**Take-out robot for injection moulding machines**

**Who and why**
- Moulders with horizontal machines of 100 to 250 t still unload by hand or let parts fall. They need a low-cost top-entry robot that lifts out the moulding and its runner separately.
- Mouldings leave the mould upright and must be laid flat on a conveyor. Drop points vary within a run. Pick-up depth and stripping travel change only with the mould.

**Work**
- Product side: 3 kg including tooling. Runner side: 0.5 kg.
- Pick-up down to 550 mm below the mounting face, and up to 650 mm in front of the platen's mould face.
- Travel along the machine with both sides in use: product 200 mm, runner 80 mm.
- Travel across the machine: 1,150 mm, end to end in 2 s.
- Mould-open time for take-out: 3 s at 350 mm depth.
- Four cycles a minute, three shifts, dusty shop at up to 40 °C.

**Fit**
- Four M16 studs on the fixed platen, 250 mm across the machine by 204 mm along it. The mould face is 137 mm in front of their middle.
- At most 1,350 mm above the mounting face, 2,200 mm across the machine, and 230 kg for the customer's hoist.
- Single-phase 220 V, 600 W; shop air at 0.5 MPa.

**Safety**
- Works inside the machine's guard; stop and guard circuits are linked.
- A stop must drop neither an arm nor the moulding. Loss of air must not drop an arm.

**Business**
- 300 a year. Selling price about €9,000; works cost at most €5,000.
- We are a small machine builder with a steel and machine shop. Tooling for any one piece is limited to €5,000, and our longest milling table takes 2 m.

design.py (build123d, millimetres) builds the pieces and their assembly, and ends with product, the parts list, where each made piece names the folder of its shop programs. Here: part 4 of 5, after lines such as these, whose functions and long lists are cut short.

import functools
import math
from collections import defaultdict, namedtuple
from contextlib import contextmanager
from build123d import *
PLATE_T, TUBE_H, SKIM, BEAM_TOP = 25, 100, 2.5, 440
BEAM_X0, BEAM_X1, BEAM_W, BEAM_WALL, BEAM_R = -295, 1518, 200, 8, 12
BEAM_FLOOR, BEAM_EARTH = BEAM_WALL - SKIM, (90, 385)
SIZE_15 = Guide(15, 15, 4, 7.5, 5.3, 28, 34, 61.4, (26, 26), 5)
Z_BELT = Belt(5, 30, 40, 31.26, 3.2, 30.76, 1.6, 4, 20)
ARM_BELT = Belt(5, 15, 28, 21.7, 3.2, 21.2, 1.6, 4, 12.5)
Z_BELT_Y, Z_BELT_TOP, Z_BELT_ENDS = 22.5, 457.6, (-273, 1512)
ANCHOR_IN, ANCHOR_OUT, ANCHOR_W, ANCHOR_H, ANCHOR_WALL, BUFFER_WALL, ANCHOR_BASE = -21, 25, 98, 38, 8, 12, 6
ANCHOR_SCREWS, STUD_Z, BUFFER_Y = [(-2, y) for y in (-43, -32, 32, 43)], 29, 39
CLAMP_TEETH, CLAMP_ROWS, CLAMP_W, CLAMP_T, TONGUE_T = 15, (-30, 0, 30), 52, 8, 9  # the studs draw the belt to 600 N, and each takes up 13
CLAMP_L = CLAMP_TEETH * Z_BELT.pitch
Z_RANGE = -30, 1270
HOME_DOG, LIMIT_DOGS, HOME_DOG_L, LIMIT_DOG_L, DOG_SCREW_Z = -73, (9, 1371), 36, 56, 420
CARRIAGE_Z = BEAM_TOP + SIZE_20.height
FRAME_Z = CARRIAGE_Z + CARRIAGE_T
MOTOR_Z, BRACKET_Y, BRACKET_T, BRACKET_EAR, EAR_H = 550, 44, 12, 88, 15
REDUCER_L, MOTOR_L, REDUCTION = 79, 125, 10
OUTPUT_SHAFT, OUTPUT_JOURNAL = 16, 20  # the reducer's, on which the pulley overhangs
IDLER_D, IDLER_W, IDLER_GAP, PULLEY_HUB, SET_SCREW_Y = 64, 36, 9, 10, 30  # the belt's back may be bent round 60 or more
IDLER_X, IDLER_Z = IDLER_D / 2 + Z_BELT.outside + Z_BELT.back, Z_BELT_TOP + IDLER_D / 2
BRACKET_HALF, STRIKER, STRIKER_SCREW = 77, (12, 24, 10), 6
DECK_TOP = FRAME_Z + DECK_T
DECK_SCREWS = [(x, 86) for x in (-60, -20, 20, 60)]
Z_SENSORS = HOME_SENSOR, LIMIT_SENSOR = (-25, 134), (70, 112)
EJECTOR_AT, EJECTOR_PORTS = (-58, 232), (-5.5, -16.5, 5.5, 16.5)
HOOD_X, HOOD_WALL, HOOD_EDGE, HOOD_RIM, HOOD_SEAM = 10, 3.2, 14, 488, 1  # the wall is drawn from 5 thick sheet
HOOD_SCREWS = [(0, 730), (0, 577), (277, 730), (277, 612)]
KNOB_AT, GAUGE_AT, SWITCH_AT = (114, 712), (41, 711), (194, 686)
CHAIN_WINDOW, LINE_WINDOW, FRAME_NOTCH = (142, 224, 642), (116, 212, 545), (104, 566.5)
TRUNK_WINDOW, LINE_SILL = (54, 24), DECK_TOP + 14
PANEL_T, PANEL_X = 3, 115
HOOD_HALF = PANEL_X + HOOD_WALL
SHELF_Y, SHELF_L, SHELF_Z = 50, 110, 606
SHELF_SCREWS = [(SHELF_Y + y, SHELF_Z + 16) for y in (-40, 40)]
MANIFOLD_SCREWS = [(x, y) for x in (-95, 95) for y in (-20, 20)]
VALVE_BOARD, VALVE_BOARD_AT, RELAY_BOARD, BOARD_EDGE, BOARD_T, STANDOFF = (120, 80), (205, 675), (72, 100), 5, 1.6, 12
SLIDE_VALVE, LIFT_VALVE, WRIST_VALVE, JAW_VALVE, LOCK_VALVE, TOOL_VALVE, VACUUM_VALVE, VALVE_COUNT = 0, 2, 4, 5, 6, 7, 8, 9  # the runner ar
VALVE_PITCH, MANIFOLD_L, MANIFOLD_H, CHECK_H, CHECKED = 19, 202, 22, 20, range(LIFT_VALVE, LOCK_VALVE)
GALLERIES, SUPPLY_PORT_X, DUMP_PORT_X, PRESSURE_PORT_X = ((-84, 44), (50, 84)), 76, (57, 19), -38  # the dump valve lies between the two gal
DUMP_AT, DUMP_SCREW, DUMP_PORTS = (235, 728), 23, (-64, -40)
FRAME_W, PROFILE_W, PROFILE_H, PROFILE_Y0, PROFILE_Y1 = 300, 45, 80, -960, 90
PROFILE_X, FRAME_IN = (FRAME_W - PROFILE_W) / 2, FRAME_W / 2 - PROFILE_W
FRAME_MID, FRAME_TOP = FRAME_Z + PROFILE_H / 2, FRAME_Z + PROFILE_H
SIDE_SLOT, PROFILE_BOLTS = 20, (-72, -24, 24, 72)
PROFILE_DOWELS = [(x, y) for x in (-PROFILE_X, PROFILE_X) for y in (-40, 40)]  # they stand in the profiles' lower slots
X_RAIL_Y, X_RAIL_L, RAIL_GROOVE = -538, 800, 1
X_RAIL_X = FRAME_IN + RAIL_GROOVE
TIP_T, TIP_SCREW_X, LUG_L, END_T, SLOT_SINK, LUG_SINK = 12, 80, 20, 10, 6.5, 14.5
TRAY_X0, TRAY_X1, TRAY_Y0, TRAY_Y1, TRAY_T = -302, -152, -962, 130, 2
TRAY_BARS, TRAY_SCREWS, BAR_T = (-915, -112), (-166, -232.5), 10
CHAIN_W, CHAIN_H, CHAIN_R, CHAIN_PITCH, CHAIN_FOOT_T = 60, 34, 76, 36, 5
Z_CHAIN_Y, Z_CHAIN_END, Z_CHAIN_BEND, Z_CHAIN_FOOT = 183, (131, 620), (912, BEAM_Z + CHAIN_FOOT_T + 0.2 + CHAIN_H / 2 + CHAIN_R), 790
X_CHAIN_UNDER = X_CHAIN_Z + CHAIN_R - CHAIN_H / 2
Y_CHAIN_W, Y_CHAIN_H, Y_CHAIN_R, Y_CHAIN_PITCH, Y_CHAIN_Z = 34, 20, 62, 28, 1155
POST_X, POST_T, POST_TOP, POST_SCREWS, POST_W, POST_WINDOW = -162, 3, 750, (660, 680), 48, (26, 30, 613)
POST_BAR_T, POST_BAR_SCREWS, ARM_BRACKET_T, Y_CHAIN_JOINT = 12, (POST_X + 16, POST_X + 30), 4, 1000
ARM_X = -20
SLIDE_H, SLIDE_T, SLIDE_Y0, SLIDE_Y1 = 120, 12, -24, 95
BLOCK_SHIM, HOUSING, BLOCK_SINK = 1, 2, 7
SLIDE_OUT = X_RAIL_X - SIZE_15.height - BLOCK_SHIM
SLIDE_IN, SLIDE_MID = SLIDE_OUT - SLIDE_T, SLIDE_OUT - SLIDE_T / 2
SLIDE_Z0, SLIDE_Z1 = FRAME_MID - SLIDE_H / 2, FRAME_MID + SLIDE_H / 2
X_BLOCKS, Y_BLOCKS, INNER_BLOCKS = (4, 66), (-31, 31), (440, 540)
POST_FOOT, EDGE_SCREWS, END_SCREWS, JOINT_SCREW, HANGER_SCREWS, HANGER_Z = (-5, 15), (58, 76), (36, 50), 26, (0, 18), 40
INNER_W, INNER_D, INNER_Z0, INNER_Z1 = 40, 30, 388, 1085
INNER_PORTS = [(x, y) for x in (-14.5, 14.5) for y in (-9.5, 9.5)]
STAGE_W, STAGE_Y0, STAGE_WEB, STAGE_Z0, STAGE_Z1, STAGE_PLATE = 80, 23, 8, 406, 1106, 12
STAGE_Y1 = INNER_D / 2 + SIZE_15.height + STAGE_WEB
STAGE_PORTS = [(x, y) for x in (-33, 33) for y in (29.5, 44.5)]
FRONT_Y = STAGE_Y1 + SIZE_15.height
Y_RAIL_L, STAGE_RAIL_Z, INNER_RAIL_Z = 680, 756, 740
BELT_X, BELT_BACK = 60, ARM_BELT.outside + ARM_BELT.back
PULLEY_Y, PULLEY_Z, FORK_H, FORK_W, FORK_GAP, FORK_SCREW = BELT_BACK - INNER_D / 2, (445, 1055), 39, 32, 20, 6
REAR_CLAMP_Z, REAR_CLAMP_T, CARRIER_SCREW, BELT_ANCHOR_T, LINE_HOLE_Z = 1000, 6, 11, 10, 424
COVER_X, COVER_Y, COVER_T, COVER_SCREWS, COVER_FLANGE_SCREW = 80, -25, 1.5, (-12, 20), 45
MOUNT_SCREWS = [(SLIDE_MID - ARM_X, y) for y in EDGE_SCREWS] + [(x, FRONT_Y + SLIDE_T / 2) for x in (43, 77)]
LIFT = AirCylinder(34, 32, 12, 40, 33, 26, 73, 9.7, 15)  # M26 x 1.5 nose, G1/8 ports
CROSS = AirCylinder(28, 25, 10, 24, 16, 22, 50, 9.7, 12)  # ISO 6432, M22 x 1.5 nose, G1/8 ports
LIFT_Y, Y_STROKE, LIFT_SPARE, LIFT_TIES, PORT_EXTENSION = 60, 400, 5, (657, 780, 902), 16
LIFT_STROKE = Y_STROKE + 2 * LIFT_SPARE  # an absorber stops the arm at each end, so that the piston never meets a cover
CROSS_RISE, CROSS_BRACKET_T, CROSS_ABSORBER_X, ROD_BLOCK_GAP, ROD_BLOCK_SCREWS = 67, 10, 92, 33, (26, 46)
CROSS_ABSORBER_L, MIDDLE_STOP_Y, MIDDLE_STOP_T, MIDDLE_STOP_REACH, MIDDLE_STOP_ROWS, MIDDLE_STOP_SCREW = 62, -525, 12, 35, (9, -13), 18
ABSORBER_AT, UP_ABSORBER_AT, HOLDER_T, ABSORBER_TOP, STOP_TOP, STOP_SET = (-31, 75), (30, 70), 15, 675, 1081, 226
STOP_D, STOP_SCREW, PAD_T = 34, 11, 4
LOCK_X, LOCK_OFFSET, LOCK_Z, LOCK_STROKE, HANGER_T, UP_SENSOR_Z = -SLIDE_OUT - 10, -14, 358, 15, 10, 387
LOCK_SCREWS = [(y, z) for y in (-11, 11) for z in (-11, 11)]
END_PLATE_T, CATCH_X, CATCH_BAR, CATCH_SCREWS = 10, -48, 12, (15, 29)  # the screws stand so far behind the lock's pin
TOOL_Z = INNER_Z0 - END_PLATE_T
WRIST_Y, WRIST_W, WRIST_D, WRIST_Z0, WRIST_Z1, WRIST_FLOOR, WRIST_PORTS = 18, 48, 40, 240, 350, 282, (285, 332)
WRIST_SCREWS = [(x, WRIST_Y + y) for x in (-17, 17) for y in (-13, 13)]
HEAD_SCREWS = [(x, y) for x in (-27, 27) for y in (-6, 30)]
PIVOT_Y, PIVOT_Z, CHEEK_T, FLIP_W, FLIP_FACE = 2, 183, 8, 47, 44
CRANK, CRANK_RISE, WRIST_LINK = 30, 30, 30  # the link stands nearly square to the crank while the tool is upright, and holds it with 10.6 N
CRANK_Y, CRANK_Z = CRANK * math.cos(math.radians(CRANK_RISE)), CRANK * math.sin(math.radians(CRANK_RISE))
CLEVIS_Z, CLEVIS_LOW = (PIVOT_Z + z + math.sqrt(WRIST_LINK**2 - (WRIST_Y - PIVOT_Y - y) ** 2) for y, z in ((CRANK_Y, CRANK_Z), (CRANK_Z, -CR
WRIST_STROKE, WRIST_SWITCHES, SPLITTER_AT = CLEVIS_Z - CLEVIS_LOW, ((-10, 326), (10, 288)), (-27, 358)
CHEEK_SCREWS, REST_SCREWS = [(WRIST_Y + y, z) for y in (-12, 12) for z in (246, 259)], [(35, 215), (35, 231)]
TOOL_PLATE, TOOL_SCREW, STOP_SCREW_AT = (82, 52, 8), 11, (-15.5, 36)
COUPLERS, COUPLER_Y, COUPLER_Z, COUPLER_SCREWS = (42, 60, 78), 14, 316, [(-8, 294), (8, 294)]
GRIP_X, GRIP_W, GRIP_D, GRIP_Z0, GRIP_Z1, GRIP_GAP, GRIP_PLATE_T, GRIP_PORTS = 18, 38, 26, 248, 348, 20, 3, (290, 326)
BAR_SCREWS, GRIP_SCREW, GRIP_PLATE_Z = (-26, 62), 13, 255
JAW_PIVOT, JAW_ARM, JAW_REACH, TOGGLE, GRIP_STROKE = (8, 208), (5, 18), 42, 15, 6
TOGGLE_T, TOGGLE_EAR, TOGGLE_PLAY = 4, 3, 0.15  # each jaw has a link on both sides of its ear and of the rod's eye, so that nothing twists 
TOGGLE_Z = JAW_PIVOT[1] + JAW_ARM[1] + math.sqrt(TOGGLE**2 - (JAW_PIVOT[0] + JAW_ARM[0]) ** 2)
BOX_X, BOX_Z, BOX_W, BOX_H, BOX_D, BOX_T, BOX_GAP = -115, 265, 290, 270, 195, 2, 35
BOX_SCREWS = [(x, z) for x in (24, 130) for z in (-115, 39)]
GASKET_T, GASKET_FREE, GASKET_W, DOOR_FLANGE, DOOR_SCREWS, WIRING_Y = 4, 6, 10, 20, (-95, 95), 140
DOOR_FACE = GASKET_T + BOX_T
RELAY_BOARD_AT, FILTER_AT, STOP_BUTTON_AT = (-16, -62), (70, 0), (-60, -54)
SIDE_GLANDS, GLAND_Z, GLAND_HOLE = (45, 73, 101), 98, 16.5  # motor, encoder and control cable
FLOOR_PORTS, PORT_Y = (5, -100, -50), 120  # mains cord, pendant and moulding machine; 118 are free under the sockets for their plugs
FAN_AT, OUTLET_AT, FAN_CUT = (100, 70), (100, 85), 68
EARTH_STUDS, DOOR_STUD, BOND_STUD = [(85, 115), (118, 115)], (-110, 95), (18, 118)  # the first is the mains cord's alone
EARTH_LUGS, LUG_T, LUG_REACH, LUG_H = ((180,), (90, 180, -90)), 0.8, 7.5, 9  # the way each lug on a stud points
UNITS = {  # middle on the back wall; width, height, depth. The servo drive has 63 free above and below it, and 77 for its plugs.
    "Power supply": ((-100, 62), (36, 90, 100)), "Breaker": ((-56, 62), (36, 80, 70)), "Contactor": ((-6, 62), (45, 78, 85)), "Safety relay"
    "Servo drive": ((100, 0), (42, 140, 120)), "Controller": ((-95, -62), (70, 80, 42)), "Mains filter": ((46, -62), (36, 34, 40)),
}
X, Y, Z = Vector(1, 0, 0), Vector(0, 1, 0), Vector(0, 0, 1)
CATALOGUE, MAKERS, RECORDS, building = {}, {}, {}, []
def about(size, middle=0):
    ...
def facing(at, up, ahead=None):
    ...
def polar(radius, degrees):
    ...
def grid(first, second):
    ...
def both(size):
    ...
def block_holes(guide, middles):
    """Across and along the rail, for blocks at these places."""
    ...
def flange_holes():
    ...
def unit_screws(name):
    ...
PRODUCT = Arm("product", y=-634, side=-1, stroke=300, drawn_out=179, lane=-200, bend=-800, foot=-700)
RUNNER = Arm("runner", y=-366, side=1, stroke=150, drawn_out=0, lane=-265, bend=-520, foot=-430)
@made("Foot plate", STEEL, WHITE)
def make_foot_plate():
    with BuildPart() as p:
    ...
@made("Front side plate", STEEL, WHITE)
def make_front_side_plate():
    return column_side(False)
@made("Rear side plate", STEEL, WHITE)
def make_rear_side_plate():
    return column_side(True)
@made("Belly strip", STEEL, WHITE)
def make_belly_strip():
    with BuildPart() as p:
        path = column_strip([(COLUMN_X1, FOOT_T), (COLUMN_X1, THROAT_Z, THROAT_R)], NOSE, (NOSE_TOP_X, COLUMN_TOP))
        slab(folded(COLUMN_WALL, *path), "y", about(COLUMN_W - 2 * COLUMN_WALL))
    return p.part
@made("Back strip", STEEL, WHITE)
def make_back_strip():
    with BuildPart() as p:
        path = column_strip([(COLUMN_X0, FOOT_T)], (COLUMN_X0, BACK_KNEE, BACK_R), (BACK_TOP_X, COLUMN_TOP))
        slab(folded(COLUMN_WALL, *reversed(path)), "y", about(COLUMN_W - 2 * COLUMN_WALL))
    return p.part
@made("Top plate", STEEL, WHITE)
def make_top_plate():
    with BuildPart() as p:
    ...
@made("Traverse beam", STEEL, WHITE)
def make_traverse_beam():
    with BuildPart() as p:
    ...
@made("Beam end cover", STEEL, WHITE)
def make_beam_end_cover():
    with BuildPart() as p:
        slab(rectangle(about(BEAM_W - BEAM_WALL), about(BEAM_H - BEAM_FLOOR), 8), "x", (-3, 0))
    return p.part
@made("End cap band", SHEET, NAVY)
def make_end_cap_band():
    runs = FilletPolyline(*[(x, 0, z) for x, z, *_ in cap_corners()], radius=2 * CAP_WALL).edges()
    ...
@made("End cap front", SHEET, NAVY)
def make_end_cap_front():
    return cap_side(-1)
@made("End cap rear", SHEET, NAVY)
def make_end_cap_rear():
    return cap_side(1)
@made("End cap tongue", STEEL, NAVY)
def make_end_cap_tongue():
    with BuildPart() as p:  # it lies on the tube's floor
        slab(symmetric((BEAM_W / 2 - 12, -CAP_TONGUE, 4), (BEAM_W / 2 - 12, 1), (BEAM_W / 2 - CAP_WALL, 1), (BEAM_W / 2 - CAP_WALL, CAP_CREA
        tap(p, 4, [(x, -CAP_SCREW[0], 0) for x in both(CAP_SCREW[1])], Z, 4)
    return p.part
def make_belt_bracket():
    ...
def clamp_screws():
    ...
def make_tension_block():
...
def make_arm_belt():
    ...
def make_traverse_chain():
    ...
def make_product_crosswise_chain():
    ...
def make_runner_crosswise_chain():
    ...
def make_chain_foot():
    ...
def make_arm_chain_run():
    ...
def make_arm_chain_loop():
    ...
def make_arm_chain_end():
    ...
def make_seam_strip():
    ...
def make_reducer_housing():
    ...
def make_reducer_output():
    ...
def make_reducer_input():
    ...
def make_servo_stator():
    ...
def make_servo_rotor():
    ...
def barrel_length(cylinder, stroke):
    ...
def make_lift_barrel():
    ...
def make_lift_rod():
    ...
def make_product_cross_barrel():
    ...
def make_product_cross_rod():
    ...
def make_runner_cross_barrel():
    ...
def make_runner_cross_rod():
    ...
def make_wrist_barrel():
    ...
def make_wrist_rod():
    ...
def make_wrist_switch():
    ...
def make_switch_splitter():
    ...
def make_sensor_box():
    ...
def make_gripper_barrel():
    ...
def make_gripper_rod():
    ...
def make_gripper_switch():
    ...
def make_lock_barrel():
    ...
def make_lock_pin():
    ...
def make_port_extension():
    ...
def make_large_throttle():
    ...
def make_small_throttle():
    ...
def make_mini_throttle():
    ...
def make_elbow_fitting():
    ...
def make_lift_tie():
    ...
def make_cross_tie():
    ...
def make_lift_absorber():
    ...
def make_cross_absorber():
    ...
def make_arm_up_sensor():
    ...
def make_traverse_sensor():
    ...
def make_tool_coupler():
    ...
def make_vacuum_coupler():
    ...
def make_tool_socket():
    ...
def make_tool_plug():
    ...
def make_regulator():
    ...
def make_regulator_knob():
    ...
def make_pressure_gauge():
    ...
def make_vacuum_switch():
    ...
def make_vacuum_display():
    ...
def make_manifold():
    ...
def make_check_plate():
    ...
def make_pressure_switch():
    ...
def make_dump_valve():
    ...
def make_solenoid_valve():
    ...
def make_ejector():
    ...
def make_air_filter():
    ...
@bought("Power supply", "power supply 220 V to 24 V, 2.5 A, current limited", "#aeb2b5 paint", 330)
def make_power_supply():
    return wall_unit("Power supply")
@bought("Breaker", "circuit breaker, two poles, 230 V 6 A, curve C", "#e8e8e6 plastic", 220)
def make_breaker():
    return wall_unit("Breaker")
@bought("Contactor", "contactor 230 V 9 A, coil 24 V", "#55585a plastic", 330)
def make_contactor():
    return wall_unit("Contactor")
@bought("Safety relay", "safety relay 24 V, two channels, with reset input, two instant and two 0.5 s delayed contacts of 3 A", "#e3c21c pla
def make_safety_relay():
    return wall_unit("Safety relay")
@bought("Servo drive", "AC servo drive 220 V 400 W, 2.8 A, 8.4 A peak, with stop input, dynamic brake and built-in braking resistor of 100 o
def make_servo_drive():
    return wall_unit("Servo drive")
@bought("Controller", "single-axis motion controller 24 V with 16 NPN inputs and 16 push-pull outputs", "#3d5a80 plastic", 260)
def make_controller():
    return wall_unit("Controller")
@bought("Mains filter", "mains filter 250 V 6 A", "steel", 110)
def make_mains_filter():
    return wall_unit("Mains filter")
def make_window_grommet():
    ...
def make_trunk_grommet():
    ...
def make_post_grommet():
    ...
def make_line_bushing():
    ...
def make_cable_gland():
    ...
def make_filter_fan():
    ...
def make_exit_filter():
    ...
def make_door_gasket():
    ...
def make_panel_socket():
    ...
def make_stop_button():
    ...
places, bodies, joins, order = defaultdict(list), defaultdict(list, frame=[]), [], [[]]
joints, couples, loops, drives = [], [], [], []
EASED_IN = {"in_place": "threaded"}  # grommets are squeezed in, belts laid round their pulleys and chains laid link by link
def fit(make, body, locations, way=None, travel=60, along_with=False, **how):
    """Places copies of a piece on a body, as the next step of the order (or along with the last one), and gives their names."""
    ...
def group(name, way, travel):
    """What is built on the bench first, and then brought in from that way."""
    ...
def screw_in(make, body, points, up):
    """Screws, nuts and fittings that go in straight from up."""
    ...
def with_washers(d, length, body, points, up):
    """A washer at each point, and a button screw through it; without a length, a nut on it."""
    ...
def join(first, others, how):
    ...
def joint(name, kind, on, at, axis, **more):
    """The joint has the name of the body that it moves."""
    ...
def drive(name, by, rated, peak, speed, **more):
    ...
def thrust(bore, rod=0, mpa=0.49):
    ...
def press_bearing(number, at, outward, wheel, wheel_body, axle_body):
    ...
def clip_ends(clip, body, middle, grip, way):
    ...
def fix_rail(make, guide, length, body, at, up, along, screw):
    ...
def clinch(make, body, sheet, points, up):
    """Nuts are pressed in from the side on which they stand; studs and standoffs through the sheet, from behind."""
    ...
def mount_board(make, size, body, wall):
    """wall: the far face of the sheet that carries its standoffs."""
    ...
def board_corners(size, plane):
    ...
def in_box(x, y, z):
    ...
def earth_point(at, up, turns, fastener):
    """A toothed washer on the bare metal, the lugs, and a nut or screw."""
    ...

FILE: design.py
def build_control_box():
    def through_wall(make, points, out, lock_nut):
        screw_in(make, "frame", points, out)
        fit(lock_nut, "frame", [facing(point - out * BOX_T, -out) for point in points], -out, 12)

    w, h, gland_nut = BOX_W / 2, BOX_H / 2, thin_nut(16, 1.5, 19, 4)
    screw_in(make_box_standoff, "frame", [in_box(x, -BOX_GAP, z) for x, z in BOX_SCREWS], Y)
    wall = Plane(origin=in_box(RELAY_BOARD_AT[0], 0, RELAY_BOARD_AT[1]), x_dir=X, z_dir=Y)
    with group("control box", Y, 60):
        box = fit(make_control_box, "frame", Pos(in_box(0, 0, 0)))
        floor = fit(make_control_box_floor, "frame", Pos(in_box(0, 0, -h)), -Z, 20)
        join(box, [floor, fit(make_control_box_roof, "frame", Pos(in_box(0, 0, h - BOX_T)), Z, 20)], "weld")  # TIG corner seams
        clinch(make_clinch_nut, "frame", box, [in_box(x, 0, z) for name in UNITS for x, z in unit_screws(name)], -Y)
        for side in (-1, 1):
            clinch(make_clinch_nut, "frame", box, [in_box(side * (w - BOX_T), y, z) for y, z in side_screws(side)], X * -side)
        clinch(make_earth_stud, "frame", box, [in_box(x, 0, z) for x, z in EARTH_STUDS], Y)
        clinch(make_earth_stud, "frame", box, [in_box(w - BOX_T, *BOND_STUD)], X)
        clinch(make_board_standoff, "frame", box, board_corners(RELAY_BOARD, wall), Y)
        through_wall(make_cable_gland, [in_box(w, y, GLAND_Z) for y in SIDE_GLANDS], X, gland_nut)
        through_wall(make_cable_gland, [in_box(FLOOR_PORTS[0], PORT_Y, -h)], -Z, gland_nut)
        through_wall(make_panel_socket, [in_box(x, PORT_Y, -h) for x in FLOOR_PORTS[1:]], -Z, thin_nut(25, 1.5, 30, 4))
        earth_point(in_box(w, *BOND_STUD), X, [-90], nut(4))
    screw_in(button_screw(6, 12), "frame", [in_box(x, BOX_T, z) for x, z in BOX_SCREWS], Y)
    join(fit(make_filter_fan, "frame", facing(in_box(*FAN_AT, -h), -Z, X), -Z, 40), floor, "snap")
    join(fit(make_exit_filter, "frame", facing(in_box(-w, *OUTLET_AT), -X, Y), -X, 30), box, "snap")
    for (x, z), turns in zip(EARTH_STUDS, EARTH_LUGS):
        earth_point(in_box(x, BOX_T, z), Y, turns, nut(4))
    earth_point(Vector(BEAM_EARTH[0], BEAM_W / 2, BEAM_EARTH[1]), Y, [180], button_screw(4, 8))
    mount_board(make_relay_board, RELAY_BOARD, "frame", wall)
    for name, ((x, z), _) in UNITS.items():
        fit(MAKERS[name], "frame", Pos(in_box(x, BOX_T, z)), Y, BOX_D + 5)
        screw_in(button_screw(4, 8), "frame", [in_box(x, BOX_T + 3, z) for x, z in unit_screws(name)], Y)
    fit(make_air_filter, "frame", Pos(in_box(w, *FILTER_AT)), X)
    screw_in(button_screw(4, 8), "frame", [in_box(w + 3, FILTER_AT[0] + y, FILTER_AT[1]) for y in both(26)], X)
    with group("door", Y, 60):
        door, stud = fit(make_control_box_door, "frame", Pos(in_box(0, BOX_D, 0))), in_box(DOOR_STUD[0], BOX_D + DOOR_FACE, DOOR_STUD[1])
        clinch(make_earth_stud, "frame", door, [stud], -Y)
        earth_point(stud - Y * BOX_T, -Y, [-90], nut(4))
        join(fit(make_door_gasket, "frame", Pos(in_box(0, BOX_D, 0)), -Y, 30), door, "glue")
        button = in_box(STOP_BUTTON_AT[0], BOX_D + DOOR_FACE, STOP_BUTTON_AT[1])
        screw_in(make_stop_button, "frame", [button], Y)
        fit(thin_nut(22, 1.5, 27, 8), "frame", facing(button - Y * BOX_T, -Y), -Y, 50)
    for side in (-1, 1):
        screw_in(button_screw(4, 8), "frame", [in_box(side * (w + BOX_T), BOX_D - DOOR_FLANGE / 2, z) for z in DOOR_SCREWS], X * side)


def fit_traverse_belt():
    """The belt is threaded through the drive, clamped at both ends, and only then drawn tight."""
    fit(make_traverse_belt, "frame", Pos(0, Z_BELT_Y, Z_BELT_TOP), **EASED_IN)
    fit(make_traverse_belt_loop, "traverse", Pos(0, Z_BELT_Y, MOTOR_Z), along_with=True)
    for x, out, turn in zip(Z_BELT_ENDS, (-X, X), (180, 0)):
        end, stud = Pos(x, Z_BELT_Y, 0) * Rot(0, 0, turn), Vector(x, Z_BELT_Y, BEAM_TOP + STUD_Z)
        fit(make_traverse_belt_clamp, "frame", end * Pos(-CLAMP_L / 2, 0, Z_BELT_TOP), path=[list(-Z * 5), list(out * 90)])
        fit(make_tension_block, "frame", end * Pos(0, 0, Z_BELT_TOP), Z)
        screw_in(cap_screw(4, 12), "frame", [(end * Pos(*at, Z_BELT_TOP + TONGUE_T - 4.5)).position for at in clamp_screws()], Z)
        with group("left belt bracket" if x < 0 else "right belt bracket", out, 70):
            fit(make_belt_bracket, "frame", end * Pos(0, 0, BEAM_TOP))
            screw_in(make_buffer, "frame", [Vector(x, Z_BELT_Y - BUFFER_Y, BEAM_TOP + STUD_Z + 2) + out * ANCHOR_IN], -out)
        screw_in(cap_screw(6, 12), "frame", [(end * Pos(*at, BEAM_TOP + ANCHOR_BASE)).position for at in ANCHOR_SCREWS], Z)
        fit(thin_nut(8, 1.25, 13, 4), "frame", facing(stud + out * (ANCHOR_OUT - ANCHOR_WALL), -out), Z, 30)
        fit(make_tension_stud, "frame", facing(stud + out * 58, out), out, 90)
        fit(nut(8), "frame", facing(stud + out * ANCHOR_OUT, out), out, 50)


def build_carriage():
    car, face = "traverse", BRACKET_Y + BRACKET_T
    with group("carriage plate", Z, 60):
        plate = fit(make_carriage_plate, car, Pos(0, 0, CARRIAGE_Z))
        fit(make_striker, car, [Pos(x, y, CARRIAGE_Z) for x, y in striker_places()], -Z, 20)
        screw_in(cap_screw(5, 20), car, [(x, y, CARRIAGE_Z - STRIKER[2]) for x, y in striker_screws()], -Z)
    join(plate, fit(dowel(8, 16), car, [Pos(x, y, FRAME_Z - 12) for x, y in PROFILE_DOWELS], Z, 30), "press")
    screw_in(cap_screw(5, 12), car, [(x, y, FRAME_Z - 8) for x, y in carriage_screws()], Z)
    fit(make_deck, car, Pos(0, 0, FRAME_Z), Z)
    screw_in(cap_screw(6, 20), car, [(x, y, DECK_TOP) for x, y in DECK_SCREWS], Z)
    fit(make_traverse_sensor, car, [Pos(x, y, DOG_SCREW_Z + 32) for x, y in Z_SENSORS], Z, 60)
    fit(thin_nut(12, 1, 14, 4), car, [Pos(x, y, DECK_TOP) for x, y in Z_SENSORS], Z, 30)
    with group("traverse drive", Z, 80):
        fit(make_motor_bracket, car, Pos(0, BRACKET_Y, MOTOR_Z))
        reducer, motor = facing((0, face, MOTOR_Z), Y, Z), facing((0, face + REDUCER_L, MOTOR_Z), Y, -X)
        fit(make_reducer_housing, car, reducer, Y)
        output = fit(make_reducer_output, "drive pulley", reducer, along_with=True)
        sun = fit(make_reducer_input, "servo rotor", reducer, along_with=True)
        screw_in(cap_screw(5, 16), car, [(x, BRACKET_Y + 5.5, MOTOR_Z + z) for x, z in flange_holes()], -Y)
        stator = fit(make_servo_stator, car, motor, Y)
        rotor = fit(make_servo_rotor, "servo rotor", motor, along_with=True)
        screw_in(cap_screw(5, 16), car, [(x, face + REDUCER_L + 7, MOTOR_Z + z) for x, z in flange_holes()], Y)
        pulley = fit(make_drive_pulley, "drive pulley", facing((0, Z_BELT_Y, MOTOR_Z), Y, Z), -Y)
        fit(make_set_screw, "drive pulley", facing((0, SET_SCREW_Y, MOTOR_Z + OUTPUT_SHAFT / 2 + 10), Z), Z, 30)
        for name, x in zip(("left idler", "right idler"), both(IDLER_X)):
            middle = Vector(x, Z_BELT_Y, IDLER_Z)
            with group(name, -Y, 50):
                idler = fit(make_idler, name, facing(middle, Y))
                press_bearing(6001, middle - Y * IDLER_GAP / 2, -Y, idler, name, car)
                fit(make_idler_spacer, car, facing(middle - Y * IDLER_GAP / 2, Y), Y, 30)
                press_bearing(6001, middle + Y * IDLER_GAP / 2, Y, idler, name, car)
                fit(make_idler_axle, car, facing(middle - Y * (IDLER_GAP / 2 + 8), Y), -Y, 70)
                fit(make_idler_spacer, car, facing(middle + Y * (IDLER_GAP / 2 + 8), Y), Y, 40)
            fit(washer(10), car, facing((x, face, IDLER_Z), Y), Y, 20)
            fit(nut(10), car, facing((x, face + 2, IDLER_Z), Y, X), Y, 20)
            joint(name, "hinge", car, middle, Y)
    screw_in(cap_screw(6, 25), car, [(x, BRACKET_Y + BRACKET_T / 2, FRAME_Z + EAR_H) for x in both(BRACKET_EAR)], Z)
    fit_traverse_belt()
    joints.insert(0, {"name": car, "type": "slide", "on": "frame", "moves": car, "at": [0, 0, CARRIAGE_Z], "axis": list(X), "range": list(Z_RANGE)})
    for name in ("drive pulley", "servo rotor"):
        joint(name, "hinge", car, (0, face, MOTOR_Z), Y)
    # The pulley's teeth pull the carriage along the standing belt, as a pinion runs on a rack.
    couples.append({"follows": "drive pulley", "drive": car, "ratio": -360 / (Z_BELT.teeth * Z_BELT.pitch), "between": [pulley, "Traverse belt-1"], "belt": "Traverse belt loop-1"})
    couples.append({"follows": "servo rotor", "drive": "drive pulley", "ratio": REDUCTION, "between": [sun, output], "unit": True})
    pitch_radius = Z_BELT.teeth * Z_BELT.pitch / (2 * math.pi) / 1000
    rated = round(1.27 * REDUCTION * 0.9 / pitch_radius)
    drive(car, [stator, rotor], rated, 3 * rated, 3000 / 60 / REDUCTION * Z_BELT.teeth * Z_BELT.pitch)


def build_crosswise_frame():
    car = "traverse"
    for make, side in ((make_left_profile, -1), (make_right_profile, 1)):
        x = side * PROFILE_X
        with group(make.piece.lower(), Z, 60):
            fit(make, car, Pos(x, 0, FRAME_MID))
            fix_rail(make_crosswise_rail, SIZE_15, X_RAIL_L, car, (side * X_RAIL_X, X_RAIL_Y, FRAME_MID), X * -side, Y, cap_screw(4, 16))
            fit(make_profile_end_plate, car, Pos(x, PROFILE_Y1, FRAME_MID), Y)
            screw_in(cap_screw(5, 12), car, [(x, PROFILE_Y1 + END_T - 6, FRAME_MID + z) for z in both(SIDE_SLOT)], Y)
        screw_in(cap_screw(8, 80), car, [(x, y, FRAME_TOP - 12) for y in PROFILE_BOLTS], Z)


def slot_nut(x, y, up, body="traverse", make=make_slot_nut):
    return fit(make, body, facing((x, y, FRAME_MID + up.Z * (PROFILE_H / 2 - 4)), up, X), -Y, round(y - PROFILE_Y0 + 40))


def cross_shoulder(arm):
    """Where a crosswise cylinder bears on its bracket, the way its rod points, and the way from the profile's middle to it."""
    out, up = Y * arm.side, Z * -arm.side
    y = arm.y + arm.side * (SLIDE_Y0 - CROSS_BRACKET_T if arm is PRODUCT else SLIDE_Y1)
    return Vector(PROFILE_X, y, FRAME_MID) + up * CROSS_RISE, out, up

def build_wrist(arm):
    inner, flip = arm.body("telescope"), "wrist"
    pivot, clevis, crank = arm.point(0, PIVOT_Y, PIVOT_Z), arm.point(0, WRIST_Y, CLEVIS_Z), arm.point(0, PIVOT_Y + CRANK_Y, PIVOT_Z + CRANK_Z)
    turned_round, front = arm.place(0, 0, 0, even="x"), arm.way(Y)
    with group("wrist", -Z, 40):
        barrel = fit(make_wrist_barrel, inner, turned_round)
        rod = fit(make_wrist_rod, "wrist rod", Pos(clevis), along_with=True)
        fit(make_wrist_switch, inner, [arm.place(x, WRIST_Y + WRIST_D / 2, z, even="x") for x, z in WRIST_SWITCHES], along_with=True)
        fit(make_wrist_head, inner, arm.place(0, 0, WRIST_Z1, even="x"), Z)
        screw_in(cap_screw(5, 25), inner, [arm.point(x, y, TOOL_Z - 12) for x, y in WRIST_SCREWS], Z)
        splitter = SPLITTER_AT[0], WRIST_Y + WRIST_D / 2, SPLITTER_AT[1]
        fit(make_switch_splitter, inner, arm.place(*splitter, even="x"), front, 20)
        screw_in(button_screw(4, 16), inner, [arm.point(*splitter) + front * 10], front)
        fit(make_wrist_link, "wrist link", facing(clevis, X, (crank - clevis).normalized()), -Z, 30)
        join(fit(hard_dowel(6, 16), "wrist rod", facing(clevis - X * 8, X), X, 30), rod, "press")
        fit(make_flip_rest, inner, turned_round, front)
        with group("flip block", front, 70):
            block_ = fit(make_flip_block, flip, arm.place(0, PIVOT_Y, PIVOT_Z, even="x"))
            for side in (-1, 1):
                press_bearing(6801, pivot + X * side * (FLIP_W / 2 - 5), X * side, block_, flip, inner)
            fit(make_tool_plate, flip, arm.place(0, PIVOT_Y + FLIP_FACE, PIVOT_Z, even="x"), front)
            screw_in(button_screw(6, 12), flip, [pivot + front * (FLIP_FACE + TOOL_PLATE[2] - 4) + Z * z for z in both(TOOL_SCREW)], front)
        join(fit(hard_dowel(6, 40), flip, facing(crank - X * 20, X), X, 50), block_, "press")
        for side in (-1, 1):
            fit(shim(12, 15, 0.5), inner, facing(pivot + X * side * FLIP_W / 2, X * side), X * side, 20)
            fit(make_wrist_cheek, inner, arm.place(side * (WRIST_W + CHEEK_T) / 2, 0, 0, even="x"), X * side)
            screw_in(button_screw(4, 16), inner, [arm.point(side * (WRIST_W / 2 + CHEEK_T), y, z) for y, z in CHEEK_SCREWS + REST_SCREWS], X * side)
        fit(make_wrist_pin, inner, facing(pivot, X), X, 80)
        clip_ends(e_clip(9, 18.5, 1.1), inner, pivot, WRIST_W + 2 * CHEEK_T + 0.1, -Z)
        stop = pivot + X * -STOP_SCREW_AT[0] + front * STOP_SCREW_AT[1]
        fit(nut(6), flip, facing(stop - Z * 18, -Z, X), -Z, 20)
        screw_in(jack_screw(6, 60), flip, [stop - Z * 35], -Z)
        fit(make_mini_throttle, inner, [arm.stand((-WRIST_W / 2, WRIST_Y, z), -X, -Y) for z in WRIST_PORTS], -X, 20)
        fit(make_coupler_bracket, inner, Pos(arm.point(0, COUPLER_Y, 0)), X)
        screw_in(button_screw(4, 8), inner, [arm.point(WRIST_W / 2 + 3, COUPLER_Y + y, z) for y, z in COUPLER_SCREWS], X)
        for make, x in zip((make_vacuum_coupler, make_tool_socket, make_tool_coupler), COUPLERS):  # vacuum, sensor, grip
            at = arm.point(x, COUPLER_Y, COUPLER_Z)
            coupler = fit(make, inner, Pos(at), Z, 30)
            fit(thin_nut(10, 1, 14, 4), inner, facing(at - Z * 3, -Z, Y), -Z, 25)
            join(fit(make_tool_plug, inner, Pos(at - Z * 20), -Z, 20), coupler, "press")  # it latches
    screw_in(cap_screw(5, 14), inner, [arm.point(x, y, INNER_Z0 - 5.5) for x, y in HEAD_SCREWS], Z)
    joint(flip, "hinge", inner, pivot, X, range=[0, 90])
    joint("wrist rod", "slide", inner, clevis, -Z, range=[0, round(WRIST_STROKE, 1)])
    joint("wrist link", "hinge", "wrist rod", clevis, X)
    loops.append({"between": ["wrist link", flip], "at": list(crank), "axis": list(X)})
    drive(flip, [barrel, rod], round(thrust(32, 12) * CRANK_Z / 1000, 1), round(thrust(32) * CRANK / 1000, 1), 180)  # rated where it is weakest, face down


def build_gripper(arm):
    inner, middle = arm.body("telescope"), arm.point(GRIP_X, 0, 0)
    eye = middle + Z * TOGGLE_Z
    with group("gripper", -Z, 40):
        barrel = fit(make_gripper_barrel, inner, Pos(middle))
        rod = fit(make_gripper_rod, "grip", Pos(eye), along_with=True)
        fit(make_gripper_switch, inner, Pos(middle + Vector(-12, -GRIP_D / 2, 334)), along_with=True)
        fit(make_gripper_bar, inner, Pos(arm.point(0, 0, GRIP_Z1)), Z)
        screw_in(cap_screw(5, 25), inner, [middle + Vector(x, 0, TOOL_Z - 14) for x in both(GRIP_SCREW)], Z)
        join(fit(dowel(4, 18), "grip", facing(eye - Y * 9, Y), Y, 30), rod, "press")
        joint("grip", "slide", inner, eye, Z, range=[0, GRIP_STROKE])
        pivots = []
        for layer, (name, side) in enumerate((("left", -1), ("right", 1))):
            pivots.append(middle + Vector(side * JAW_PIVOT[0], 0, JAW_PIVOT[1]))
            knuckle = pivots[-1] + Vector(side * JAW_ARM[0], 0, JAW_ARM[1])
            jaw = fit(make_jaw, f"{name} jaw", Pos(pivots[-1]) * Rot(0, 0, 90 - 90 * side), X * side, 40)
            join(fit(dowel(4, 18), f"{name} jaw", facing(knuckle - Y * 9, Y), Y, 30), jaw, "press")
            joint(f"{name} jaw", "hinge", inner, pivots[-1], Y * -side, range=[0, 17])
            offset = (TOGGLE_EAR - TOGGLE_T) / 2 + (layer + 1) * (TOGGLE_T + TOGGLE_PLAY)
            for toggle, out in ((f"{name} front toggle", -Y), (f"{name} rear toggle", Y)):
                fit(make_toggle_link, toggle, facing(eye + out * offset, -out, (knuckle - eye).normalized()), out, 20)
                joint(toggle, "hinge", "grip", eye, Y)
                loops.append({"between": [toggle, f"{name} jaw"], "at": list(knuckle), "axis": list(Y)})
        for side in (-1, 1):
            plate = fit(make_jaw_plate, inner, Pos(middle + Y * side * (GRIP_GAP + GRIP_PLATE_T) / 2), Y * side)
            screw_in(button_screw(4, 10), inner, [middle + Vector(x, side * GRIP_D / 2, GRIP_PLATE_Z) for x in both(GRIP_SCREW)], Y * side)
        join(plate, fit(dowel(5, 26), inner, [facing(at - Y * GRIP_D / 2, Y) for at in pivots], Y, 40), "press")
        fit(make_mini_throttle, inner, [facing(middle + Vector(GRIP_W / 2, 0, z), X, Vector(0, -0.6, 0.8)) for z in GRIP_PORTS], X, 20)
    screw_in(cap_screw(5, 14), inner, [arm.point(x, 0, INNER_Z0 - 5.5) for x in BAR_SCREWS], Z)
    drive("grip", [barrel, rod], thrust(20, 8), thrust(20), 60)


def build_arm_belt(arm):
    """The endless belt is laid round both bare pulleys; only then do the forks close over them."""
    stage, ends = arm.body("lift"), [(arm.body(name), arm.point(BELT_X, PULLEY_Y, z), up) for name, z, up in zip(("lower pulley", "upper pulley"), PULLEY_Z, (-Z, Z))]
    with group(arm.body("belt"), X, 60):
        lower, upper = (fit(make_arm_pulley, body, facing(middle, X, (0, *polar(1, 180 / ARM_BELT.teeth))), along_with=up == Z) for body, middle, up in ends)
        for pulley, (body, middle, _) in zip((lower, upper), ends):
            for x in (-7, 0):
                press_bearing(608, middle + X * x, X, pulley, body, stage)
        belt = fit(make_arm_belt, stage, Pos(arm.point(BELT_X, PULLEY_Y, sum(PULLEY_Z) / 2)), **EASED_IN)
        for body, middle, up in ends:
            for side in (-1, 1):
                fit(shim(8, 12, 3), stage, facing(middle + X * side * 7, X * side), X * side, 20)
            fit(make_pulley_fork, stage, facing(middle, up, X), up, 60)
            fit(make_pulley_axle, stage, facing(middle, X), X, 50)
            clip_ends(e_clip(6, 12, 0.7), stage, middle, FORK_W + 0.1, -up)
            joint(body, "hinge", stage, middle, X)
    couples.append({"follows": arm.body("upper pulley"), "drive": arm.body("lower pulley"), "between": [upper, lower], "belt": belt})  # the lift turns both


def build_stage(arm):
    """The middle stage with its pulleys and belt, and the inner arm in it."""
    slide, stage, inner, front = arm.body("cross"), arm.body("lift"), arm.body("telescope"), arm.way(Y)
    fit(make_middle_stage, stage, arm.place(0, 0, STAGE_Z0, even="x"))
    fit(make_guide_block, stage, [arm.stand((0, INNER_D / 2, z), Y, Z) for z in INNER_BLOCKS], -front)
    screw_in(cap_screw(4, 8), stage, [arm.point(x, STAGE_Y1 - 4.5, z) for x, z in block_holes(SIZE_15, INNER_BLOCKS)], front)
    front_rail = fix_rail(make_arm_rail, SIZE_15, Y_RAIL_L, stage, arm.point(0, STAGE_Y1, STAGE_RAIL_Z), front, Z, cap_screw(4, 16))
    for z in reversed(Y_BLOCKS):
        fit(make_guide_block, slide, arm.stand((0, STAGE_Y1, FRAME_MID + z), Y, Z), -Z, 220)
    stop, stop_z = arm.body("depth stop"), STOP_TOP - STOP_SET
    with group(stop, Z, 300):
        fit(make_depth_stop, stop, arm.place(0, STAGE_Y1, stop_z))
        pad = fit(make_stop_pad, stop, arm.place(0, STAGE_Y1 + SIZE_15.rail_h, stop_z), Z)
    screw_in(cap_screw(6, 20), stop, [arm.point(0, STAGE_Y1 + SIZE_15.rail_h + PAD_T - 1 + 20, stop_z + z) for z in both(STOP_SCREW)], front)
    for make, z, out in ((make_stage_bottom_plate, STAGE_Z0, -Z), (make_stage_top_plate, STAGE_Z1, Z)):
        fit(make, stage, arm.place(0, 0, z + out.Z * STAGE_PLATE / 2), out)
        screw_in(cap_screw(5, 20), stage, [arm.point(x, y, z) + out * STAGE_PLATE for x, y in STAGE_PORTS], out)
    forks = [arm.point(BELT_X + x, PULLEY_Y, 0) for x in both(FORK_SCREW)]
    build_arm_belt(arm)
    screw_in(cap_screw(5, 22), stage, [at + Z * (STAGE_Z0 - STAGE_PLATE) for at in forks], -Z)
    fit(nut(5), stage, [facing(at + Z * STAGE_Z1, -Z, Y) for at in forks], -front, 50)
    fit(nut(5), stage, [facing(at + Z * (STAGE_Z1 + STAGE_PLATE), Z, Y) for at in forks], Z, 20)
    screw_in(jack_screw(5, 55), stage, [at + Z * (PULLEY_Z[1] + 29 + 55) for at in forks], Z)  # they draw the belt tight
    with group(inner, -Z, 720):
        tube = fit(make_inner_arm, inner, arm.place(0, 0, INNER_Z0, even="x"))
        join(fit(make_line_bushing, inner, arm.stand((0, -INNER_D / 2, LINE_HOLE_Z), -Y), -front, 20), tube, "snap")
        fix_rail(make_arm_rail, SIZE_15, Y_RAIL_L, inner, arm.point(0, INNER_D / 2, INNER_RAIL_Z), front, Z, cap_screw(4, 16))
        fit(make_wrist_plate if arm is PRODUCT else make_gripper_plate, inner, Pos(arm.point(0, 0, TOOL_Z)), -Z)
        screw_in(cap_screw(5, 14), inner, [arm.point(x, y, TOOL_Z + 5.5) for x, y in INNER_PORTS], -Z)
        catch = arm.point(CATCH_X, 0, TOOL_Z) + Y * lock_y(arm)
        fit(make_catch, inner, Pos(catch), -X)
        screw_in(cap_screw(5, 20), inner, [catch + Vector(0, y, END_PLATE_T) for y in CATCH_SCREWS], Z)
        joint(stage, "slide", slide, arm.point(0, STAGE_Y1, FRAME_MID), -Z, range=[0, Y_STROKE], after={stop: STOP_SET})
        joint(inner, "slide", stage, arm.point(0, INNER_D / 2, INNER_BLOCKS[0]), -Z, range=[0, Y_STROKE])
        (build_wrist if arm is PRODUCT else build_gripper)(arm)
    fit(make_belt_carrier, inner, arm.place(0, 0, REAR_CLAMP_Z), -front)
    screw_in(cap_screw(5, 14), inner, [arm.point(INNER_W / 2 + 8, 0, REAR_CLAMP_Z + z) for z in both(CARRIER_SCREW)], X)
    fit(make_belt_anchor, slide, arm.place(BELT_X, PULLEY_Y + BELT_BACK, FRAME_MID), front)
    for body, z, side in ((inner, REAR_CLAMP_Z, -1), (slide, FRAME_MID, 1)):
        y, inward = PULLEY_Y + side * BELT_BACK, front * -side
        fit(make_arm_belt_clamp, body, arm.stand((BELT_X, y, z), Y * side, Z), path=[list(inward * 5), list(X * 50)])
        screw_in(button_screw(4, 12), body, [arm.point(BELT_X + x, y, z) + inward * 6 for x in both(ARM_BELT.screw_at)], inward)
    fit(make_arm_chain_end, inner, Pos(arm.point(0, 0, INNER_Z1)), Z)
    screw_in(cap_screw(5, 12), inner, [arm.point(x, y, INNER_Z1 + 4) for x, y in INNER_PORTS], Z)
    couples.append({"follows": inner, "drive": stage, "ratio": 1, "cable": True})
    joint(stop, "slide", stage, arm.point(0, STAGE_Y1, stop_z), Z, range=[STOP_SET - Y_STROKE, STOP_SET + 1], holds_by=[pad, front_rail])


def sensor_box(arm):
    return arm.point(-SLIDE_IN - ARM_X, sum(HANGER_SCREWS) / 2, FRAME_MID + HANGER_Z)


def build_arm(arm):
    slide, stage, front = arm.body("cross"), arm.body("lift"), arm.way(Y)
    shoulder, out, up = cross_shoulder(arm)
    with group(arm.body("arm"), -Y, round(arm.y - PROFILE_Y0 + 160)):
        end = arm.stroke - arm.drawn_out
        joint(slide, "slide", "traverse", (0, arm.y, FRAME_MID), -out, range=[-arm.drawn_out, end], after={"middle stop": -arm.side * (end - free_run(arm))})
        build_stage(arm)
        fit(make_slide_front_plate, slide, arm.place(-ARM_X, FRONT_Y, FRAME_MID), front)
        screw_in(cap_screw(4, 12), slide, [arm.point(x, FRONT_Y + SLIDE_T - 4.5, FRAME_MID + z) for x, z in block_holes(SIZE_15, Y_BLOCKS)], front)
        for name, side in (("left", -1), ("right", 1)):
            with group(arm.body(f"{name} side plate"), X * side, 40):
                fit(make_slide_side_plate, slide, arm.place(side * SLIDE_MID - ARM_X, 0, FRAME_MID, (0, 90 - 90 * side, 0)))
                fit(make_block_shim, slide, arm.place(side * (SLIDE_OUT + BLOCK_SHIM / 2) - ARM_X, 0, FRAME_MID), X * side, 20)
                fit(make_guide_block, slide, [arm.stand((side * X_RAIL_X - ARM_X, y, FRAME_MID), X * -side, Y) for y in X_BLOCKS], X * side)
                screw_in(cap_screw(4, 10), slide, [arm.point(side * (SLIDE_IN + BLOCK_SINK) - ARM_X, y, FRAME_MID + z) for z, y in block_holes(SIZE_15, X_BLOCKS)], X * -side)
                if side < 0:
                    fit(make_sensor_box, slide, Pos(sensor_box(arm)), X, 20)
                    screw_in(button_screw(5, 10), slide, [arm.point(3 - SLIDE_IN - ARM_X, y, FRAME_MID + HANGER_Z) for y in HANGER_SCREWS], X)
            rows = [FRONT_Y + SLIDE_T / 2] + [PULLEY_Y + BELT_BACK + BELT_ANCHOR_T / 2] * (side > 0)
            screw_in(cap_screw(5, 20), slide, [arm.point(side * SLIDE_OUT - ARM_X, y, FRAME_MID + z) for y, z in grid(rows, both(JOINT_SCREW))], X * side)

        # the lift cylinder
        fit(make_cylinder_mount, slide, arm.place(0, 0, SLIDE_Z0 - SLIDE_T / 2), front, 70)
        screw_in(cap_screw(5, 20), slide, [arm.point(x, y, SLIDE_Z0 - SLIDE_T) for x, y in MOUNT_SCREWS], -Z)
        axis, rod_nut = arm.point(BELT_X, LIFT_Y, 0), thin_nut(10, 1.25, 16, 5)
        fit(thin_nut(LIFT.nose, 1.5, 32, 8), slide, facing(axis + Z * (SLIDE_Z0 - SLIDE_T), -Z, Y), path=[list(-Z * 10), list(front * 60)])
        fit(thin_nut(14, 1.5, 19, 6), slide, facing(arm.point(*UP_ABSORBER_AT, SLIDE_Z0 - SLIDE_T), -Z, Y), path=[list(-Z * 10), list(front * 60)])
        fit(make_lift_absorber, slide, facing(arm.point(*UP_ABSORBER_AT, STAGE_Z0), -Z), Z, 200)
        fit(rod_nut, stage, facing(axis + Z * STAGE_Z0, Z), front)
        barrel = fit(make_lift_barrel, slide, facing(axis + Z * SLIDE_Z0, Z, front), Z, 750)
        rod = fit(make_lift_rod, stage, facing(axis + Z * (SLIDE_Z0 - LIFT_SPARE), Z), along_with=True)
        fit(rod_nut, stage, facing(axis + Z * (STAGE_Z0 - STAGE_PLATE), -Z), -Z, 20)
        drive(stage, [barrel, rod], thrust(LIFT.bore, LIFT.rod), thrust(LIFT.bore), 650, brake=True)  # the check plate holds it at any height, and the lock at the top
        ports = ((SLIDE_Z0 + LIFT.port_at, -X), (SLIDE_Z0 + barrel_length(LIFT, LIFT_STROKE) - LIFT.port_at, -Z))
        for make, rise in ((make_port_extension, 0), (make_large_throttle, PORT_EXTENSION)):
            fit(make, slide, [facing(axis + front * (LIFT.outside / 2 - 2 + rise) + Z * z, front, way) for z, way in ports], front, 40)
        join(barrel, fit(make_lift_tie, slide, [facing(axis + Z * (z + dz), Z, front) for z, dz in grid(LIFT_TIES, both(4.5))], in_place="tied"), "tie")
        fit(make_belt_cover, stage, arm.place(0, 0, (STAGE_Z0 + STAGE_Z1) / 2), -front, 70)
        ends = (STAGE_Z0 - STAGE_PLATE / 2, STAGE_Z1 + STAGE_PLATE / 2)
        screw_in(button_screw(4, 8), stage, [arm.point(COVER_X, y, z) for y, z in grid(COVER_SCREWS, ends)], X)
        screw_in(button_screw(4, 8), stage, [arm.point(COVER_FLANGE_SCREW, COVER_Y, z) for z in ends], -front)
        with group(arm.body("absorber"), front, 60):
            fit(make_absorber_holder, slide, arm.place(0, 0, SLIDE_Z1 + HOLDER_T / 2))
            fit(make_lift_absorber, slide, Pos(arm.point(*ABSORBER_AT, ABSORBER_TOP)), Z, 30)
            fit(thin_nut(14, 1.5, 19, 6), slide, facing(arm.point(*ABSORBER_AT, SLIDE_Z1 + HOLDER_T), Z, Y), Z, 90)
        screw_in(cap_screw(5, 22), slide, [arm.point(-SLIDE_MID - ARM_X, y, SLIDE_Z1 + HOLDER_T) for y in EDGE_SCREWS], Z)

        # the lock that holds the arm up without air
        hanger = Vector(LOCK_X, arm.point(0, sum(HANGER_SCREWS) / 2, 0).Y, 0)
        lock = hanger + Vector(0, LOCK_OFFSET, LOCK_Z)
        with group(arm.body("lock"), -X, 60):
            fit(make_lock_hanger, slide, Pos(hanger))
            fit(make_lock_barrel, slide, facing(lock, -X, -Y), -X, 30)
            fit(make_lock_pin, arm.body("lock"), facing(lock, -X), along_with=True)
            screw_in(cap_screw(4, 12), slide, [lock + Vector(HANGER_T - 4.5, y, z) for y, z in LOCK_SCREWS], X)
            fit(make_arm_up_sensor, slide, facing(lock + Z * (UP_SENSOR_Z - LOCK_Z), -X, Y), -X, 20)
            fit(make_elbow_fitting, slide, facing(lock + Vector(-6, -16, 0), -Y, -X if arm is PRODUCT else Z), -Y, 20)
        screw_in(cap_screw(5, 20), slide, [Vector(LOCK_X, arm.point(0, y, 0).Y, FRAME_MID - HANGER_Z) for y in HANGER_SCREWS], -X)
        joint(arm.body("lock"), "slide", slide, lock, X, range=[0, LOCK_STROKE], holds_by="load")  # its valve's air against its spring

        # the chain over the arm
        here = Pos(0, arm.y, 0)
        fit(make_post_bar, slide, arm.place(-ARM_X, 0, SLIDE_Z1 + POST_BAR_T / 2), -X)
        screw_in(cap_screw(5, 20), slide, [arm.point(-SLIDE_MID - ARM_X, y, SLIDE_Z1 + POST_BAR_T) for y in POST_FOOT], Z)
        fit(make_chain_post, slide, here, -X)
        for way in (-Y, Y):
            screw_in(button_screw(5, 12), slide, [Vector(x, arm.y, SLIDE_Z1 + POST_BAR_T / 2) + way * (POST_W / 2 + POST_T) for x in POST_BAR_SCREWS], way)
        fit(make_post_grommet, slide, Pos(POST_X, arm.y, POST_WINDOW[2]), **EASED_IN)
        fit(make_chain_guide, stage, Pos(arm.point(0, 0, STAGE_Z1 + STAGE_PLATE)), Z)
        screw_in(button_screw(4, 10), stage, [arm.point(34, y, STAGE_Z1 + STAGE_PLATE + 3) for y in both(10)], Z)
        fit(make_arm_chain_run, slide, here, Z, 140)
        fit(make_arm_chain_loop, arm.body("chain"), here, along_with=True)
        fit(make_product_chain_bracket if arm is PRODUCT else make_runner_chain_bracket, slide, here, -X)
        with_washers(4, 12, slide, [(POST_X - ARM_BRACKET_T, arm.y, z) for z in POST_SCREWS], -X)
        joint(arm.body("chain"), "slide", slide, (ARM_X - 2 * Y_CHAIN_R, arm.y, Y_CHAIN_JOINT), -Z, range=[0, Y_STROKE])
        couples.append({"follows": arm.body("chain"), "drive": stage, "ratio": 1, "cable": True})  # the lines in it draw the loop half as far as the tool

        # the crosswise cylinder: its barrel rides on the slide
        face = shoulder + out * CROSS_BRACKET_T
        bracket = Pos(0, shoulder.Y + out.Y * CROSS_BRACKET_T / 2, FRAME_MID) * Rot(90 + 90 * arm.side, 0, 0)
        fit(make_cylinder_bracket, slide, bracket, X)
        back = shoulder.Y if arm is PRODUCT else face.Y
        screw_in(cap_screw(5, 20), slide, [Vector(SLIDE_MID, back, FRAME_MID) + up * z for z in END_SCREWS], Y)
        makes = (make_product_cross_barrel, make_product_cross_rod) if arm is PRODUCT else (make_runner_cross_barrel, make_runner_cross_rod)
        barrel = fit(makes[0], slide, facing(shoulder, -out, up), -out, 60 + arm.drawn_out)
        rod = fit(makes[1], "traverse", facing(shoulder + out * arm.drawn_out, -out), along_with=True)
        fit(thin_nut(CROSS.nose, 1.5, 27, 8), slide, facing(face, out, Z), out, 50 + arm.drawn_out)
        drive(slide, [barrel, rod], thrust(CROSS.bore, CROSS.rod), thrust(CROSS.bore), 400)
        length, beside = barrel_length(CROSS, arm.stroke), X * (CROSS_ABSORBER_X - PROFILE_X)
        fit(make_small_throttle, slide, [facing(shoulder - out * s + up * (CROSS.outside / 2 - 2), up, way) for s, way in ((CROSS.port_at, -X), (length - CROSS.port_at, out))], up, 20)
        ties = (45, 175, 300) if arm is PRODUCT else (58, 155)
        join(barrel, fit(make_cross_tie, slide, [facing(shoulder - out * s, out, up) for s in ties], in_place="tied"), "tie")
        fit(make_cross_absorber, slide, facing(shoulder + beside + out * ROD_BLOCK_GAP, out), out, 60)
        fit(thin_nut(12, 1, 14, 4), slide, facing(face + beside, out, Z), out, 30)
        fit(rod_nut, "traverse", facing(shoulder + out * (arm.drawn_out + ROD_BLOCK_GAP), -out), out, 30)


def anchor_rod(arm):
    shoulder, out, up = cross_shoulder(arm)
    ear = shoulder + out * (arm.drawn_out + ROD_BLOCK_GAP)
    base = ear - up * (CROSS_RISE - PROFILE_H / 2)
    for y in sorted((ear.Y + out.Y * s for s in ROD_BLOCK_SCREWS), reverse=True):
        slot_nut(PROFILE_X, y, up)
    fit(make_rod_block, "traverse", facing(base, up, X), out, 30)
    fit(thin_nut(10, 1.25, 16, 5), "traverse", facing(ear + out * 10, out, X), out, 12)
    screw_in(cap_screw(6, 20), "traverse", [base + out * s + up * 10 for s in ROD_BLOCK_SCREWS], up)


def free_run(arm):
    """How far a slide goes until it meets the middle stop as it is set."""
    return abs(arm.y - MIDDLE_STOP_Y) + SLIDE_Y0 - MIDDLE_STOP_REACH


def build_middle_stop():
    body, base = "middle stop", Vector(-PROFILE_X, MIDDLE_STOP_Y, FRAME_TOP)
    bar = slot_nut(base.X, base.Y, Z, body, make_double_slot_nut)
    with group(body, Z, 60):
        fit(make_middle_stop, body, Pos(base))
        for z, out in zip(MIDDLE_STOP_ROWS, (-Y, Y)):
            middle = Vector(-SLIDE_MID, base.Y, base.Z + z)
            fit(make_cross_absorber, body, facing(middle + out * MIDDLE_STOP_REACH, out), out, 60)
            fit(thin_nut(12, 1, 14, 4), body, facing(middle + out * MIDDLE_STOP_T / 2, out, X), out, 40)
    screw_in(cap_screw(6, 20), body, [base + Vector(0, y, 10) for y in both(MIDDLE_STOP_SCREW)], Z)
    joint(body, "slide", "traverse", base, Y, range=[-free_run(PRODUCT), free_run(RUNNER)], holds_by=[bar, "Left profile-1"])


def close_frame():
    car = "traverse"
    for y in reversed(TRAY_BARS):
        slot_nut(-PROFILE_X, y, -Z)
    fit(make_tray_bar, car, [Pos(0, y, FRAME_Z) for y in TRAY_BARS], -Z, 20)
    screw_in(button_screw(6, 20), car, [(-PROFILE_X, y, FRAME_Z - BAR_T) for y in TRAY_BARS], -Z)
    for side in (-1, 1):
        y = PROFILE_Y0 + LUG_L / 2
        fit(make_tip_lug, car, facing((side * FRAME_IN, y, FRAME_MID), Y * side, Z), -Y)
        screw_in(cap_screw(5, 50), car, [(side * (FRAME_W / 2 - SLOT_SINK), y, FRAME_MID + z) for z in both(SIDE_SLOT)], X * side)
        screw_in(cap_screw(5, 40), car, [(side * (FRAME_W / 2 - LUG_SINK), y, FRAME_MID)], X * side)
    fit(make_tip_plate, car, Pos(0, PROFILE_Y0, FRAME_MID), -Y)
    screw_in(cap_screw(8, 20), car, [(x, PROFILE_Y0 - TIP_T + 8, FRAME_MID) for x in both(TIP_SCREW_X)], -Y)
    with group("crosswise tray", -X, 160):
        fit(make_crosswise_tray, car, Pos(0, 0, FRAME_Z))
        for arm in (PRODUCT, RUNNER):
            fit(make_chain_foot, car, Pos(arm.lane, arm.foot, FRAME_Z + TRAY_T) * Rot(0, 0, -90), Z)
            with_washers(5, 8, car, [(arm.lane + x, arm.foot, FRAME_Z) for x in both(15)], -Z)
    screw_in(button_screw(4, 10), car, [(x, y, FRAME_Z + TRAY_T) for x, y in grid(TRAY_SCREWS, TRAY_BARS)], Z)
    for make, arm in ((make_product_crosswise_chain, PRODUCT), (make_runner_crosswise_chain, RUNNER)):
        fit(make, arm.body("cross"), Pos(arm.lane, 0, 0), **EASED_IN)
        screw_in(button_screw(5, 10), arm.body("cross"), [(arm.lane + x, arm.y, X_CHAIN_UNDER - ARM_BRACKET_T) for x in both(15)], -Z)


def valve(k):
    return Vector(HOOD_X + VALVE_PITCH * (k - (VALVE_COUNT - 1) / 2), SHELF_Y, SHELF_Z + PANEL_T + MANIFOLD_H + CHECK_H * (k in CHECKED))


def manifold_port(x):
    return Vector(HOOD_X + x, SHELF_Y + 28, SHELF_Z + PANEL_T + MANIFOLD_H / 2)

def build_hood():
    car, (left, right) = "traverse", about(2 * PANEL_X, HOOD_X)
    fit(make_ejector, car, Pos(*EJECTOR_AT, DECK_TOP), Z)
    screw_in(button_screw(4, 12), car, [(EJECTOR_AT[0], y, DECK_TOP + 4) for y in about(60, EJECTOR_AT[1])], Z)
    wall, panels = Plane(origin=(left, *VALVE_BOARD_AT), x_dir=Y, z_dir=X), []

    def panel(make, x, inward, way, feet):
        with group(make.piece.lower(), way, 60):
            panels.append(fit(make, car, Pos(x, 0, 0)))
            nuts = HOOD_SCREWS + z_chain_bracket_screws() * (x == right)
            clinch(make_clinch_nut, car, panels[-1], [Vector(x, y, z) + inward * PANEL_T for y, z in nuts], inward)
            clinch(make_clinch_stud, car, panels[-1], [(x, y, z) for y, z in SHELF_SCREWS], inward)
            if x == left:
                clinch(make_board_standoff, car, panels[-1], board_corners(VALVE_BOARD, wall), inward)
            else:
                clinch(make_clinch_stud, car, panels[-1], [(x, y, z) for y, z in dump_valve_studs()], inward)
                fit(make_dump_valve, car, Pos(x - PANEL_T, *DUMP_AT), inward, 20)
                with_washers(4, None, car, [(x - PANEL_T - 3, y, z) for y, z in dump_valve_studs()], inward)
        screw_in(cap_screw(5, 12), car, [(*at, DECK_TOP + PANEL_T) for at in feet], Z)

    panel(make_left_panel, left, X, Z, panel_feet()[:2])
    fit(make_window_grommet, car, Pos(left, sum(LINE_WINDOW[:2]) / 2, (LINE_SILL + LINE_WINDOW[2]) / 2), **EASED_IN)
    mount_board(make_valve_board, VALVE_BOARD, car, wall)
    with group("valve shelf", X, 20):
        shelf = fit(make_valve_shelf, car, Pos(HOOD_X, SHELF_Y, SHELF_Z))
        clinch(make_clinch_nut, car, shelf, [(HOOD_X + x, SHELF_Y + y, SHELF_Z) for x, y in MANIFOLD_SCREWS], -Z)
    panel(make_right_panel, right, -X, X, panel_feet()[2:])
    fit(make_trunk_grommet, car, Pos(right - PANEL_T, Z_CHAIN_Y, Z_CHAIN_END[1]), **EASED_IN)
    for x, inward in ((left, X), (right, -X)):
        with_washers(4, None, car, [Vector(x, y, z) + inward * 2 * PANEL_T for y, z in SHELF_SCREWS], inward)
    top = SHELF_Z + PANEL_T + MANIFOLD_H
    fit(make_manifold, car, Pos(HOOD_X, SHELF_Y, SHELF_Z + PANEL_T), Z, 150)
    fit(make_check_plate, car, [Pos(valve(k)) for k in CHECKED], along_with=True)
    fit(make_solenoid_valve, car, [Pos(valve(k)) for k in range(VALVE_COUNT)], along_with=True)
    screw_in(cap_screw(4, 30), car, [(HOOD_X + x, SHELF_Y + y, top) for x, y in MANIFOLD_SCREWS], Z)
    screw_in(make_pressure_switch, car, [manifold_port(PRESSURE_PORT_X)], Y)
    regulator = facing((right - PANEL_T, *KNOB_AT), X, Y)
    spindle = fit(make_regulator, car, regulator, -X, 30)
    fit(thin_nut(30, 1.5, 34, 4), car, facing((right, *KNOB_AT), X), X, 20)
    fit(make_pressure_gauge, car, facing((right, *GAUGE_AT), X), X, 50)
    fit(thin_nut(26, 1.5, 32, 8), car, facing((right - PANEL_T, *GAUGE_AT), -X), -X, 40)
    switch = fit(make_vacuum_switch, car, facing((right, *SWITCH_AT), X, Y), X, 40)
    join(switch, panels[1], "snap")
    join(switch, fit(make_vacuum_display, car, facing((right, *SWITCH_AT), X, Y), along_with=True), "glue")
    fit(make_traverse_chain_bracket, car, Pos(right, Z_CHAIN_Y, 0), X)
    screw_in(button_screw(4, 10), car, [(right + 3, y, z) for y, z in z_chain_bracket_screws()], X)
    fit(make_traverse_chain, car, Pos(0, Z_CHAIN_Y, 0), **EASED_IN)
    screw_in(button_screw(5, 8), car, [(right + 24, Z_CHAIN_Y + y, Z_CHAIN_END[1] - CHAIN_H / 2 - 3) for y in both(15)], -Z)
    halves = []
    for make, side in ((make_left_hood_half, -1), (make_right_hood_half, 1)):
        halves.append(fit(make, car, Pos(HOOD_X, 0, 0), path=[[side * 12, 0, 0], [0, 0, 350]]))
        screw_in(button_screw(4, 10), car, [(HOOD_X + side * HOOD_HALF, y, z) for y, z in HOOD_SCREWS], X * side)
    join(fit(make_regulator_knob, car, regulator, X, 20), spindle, "press")  # it pulls off before the hood does
    join(fit(make_seam_strip, car, Pos(HOOD_X, 0, 0), in_place="wound"), halves[0], "glue")  # laid on and stuck to one half, so that the other comes off


def copies(name):
    return [place * MAKERS[name]() for place in places[name]]
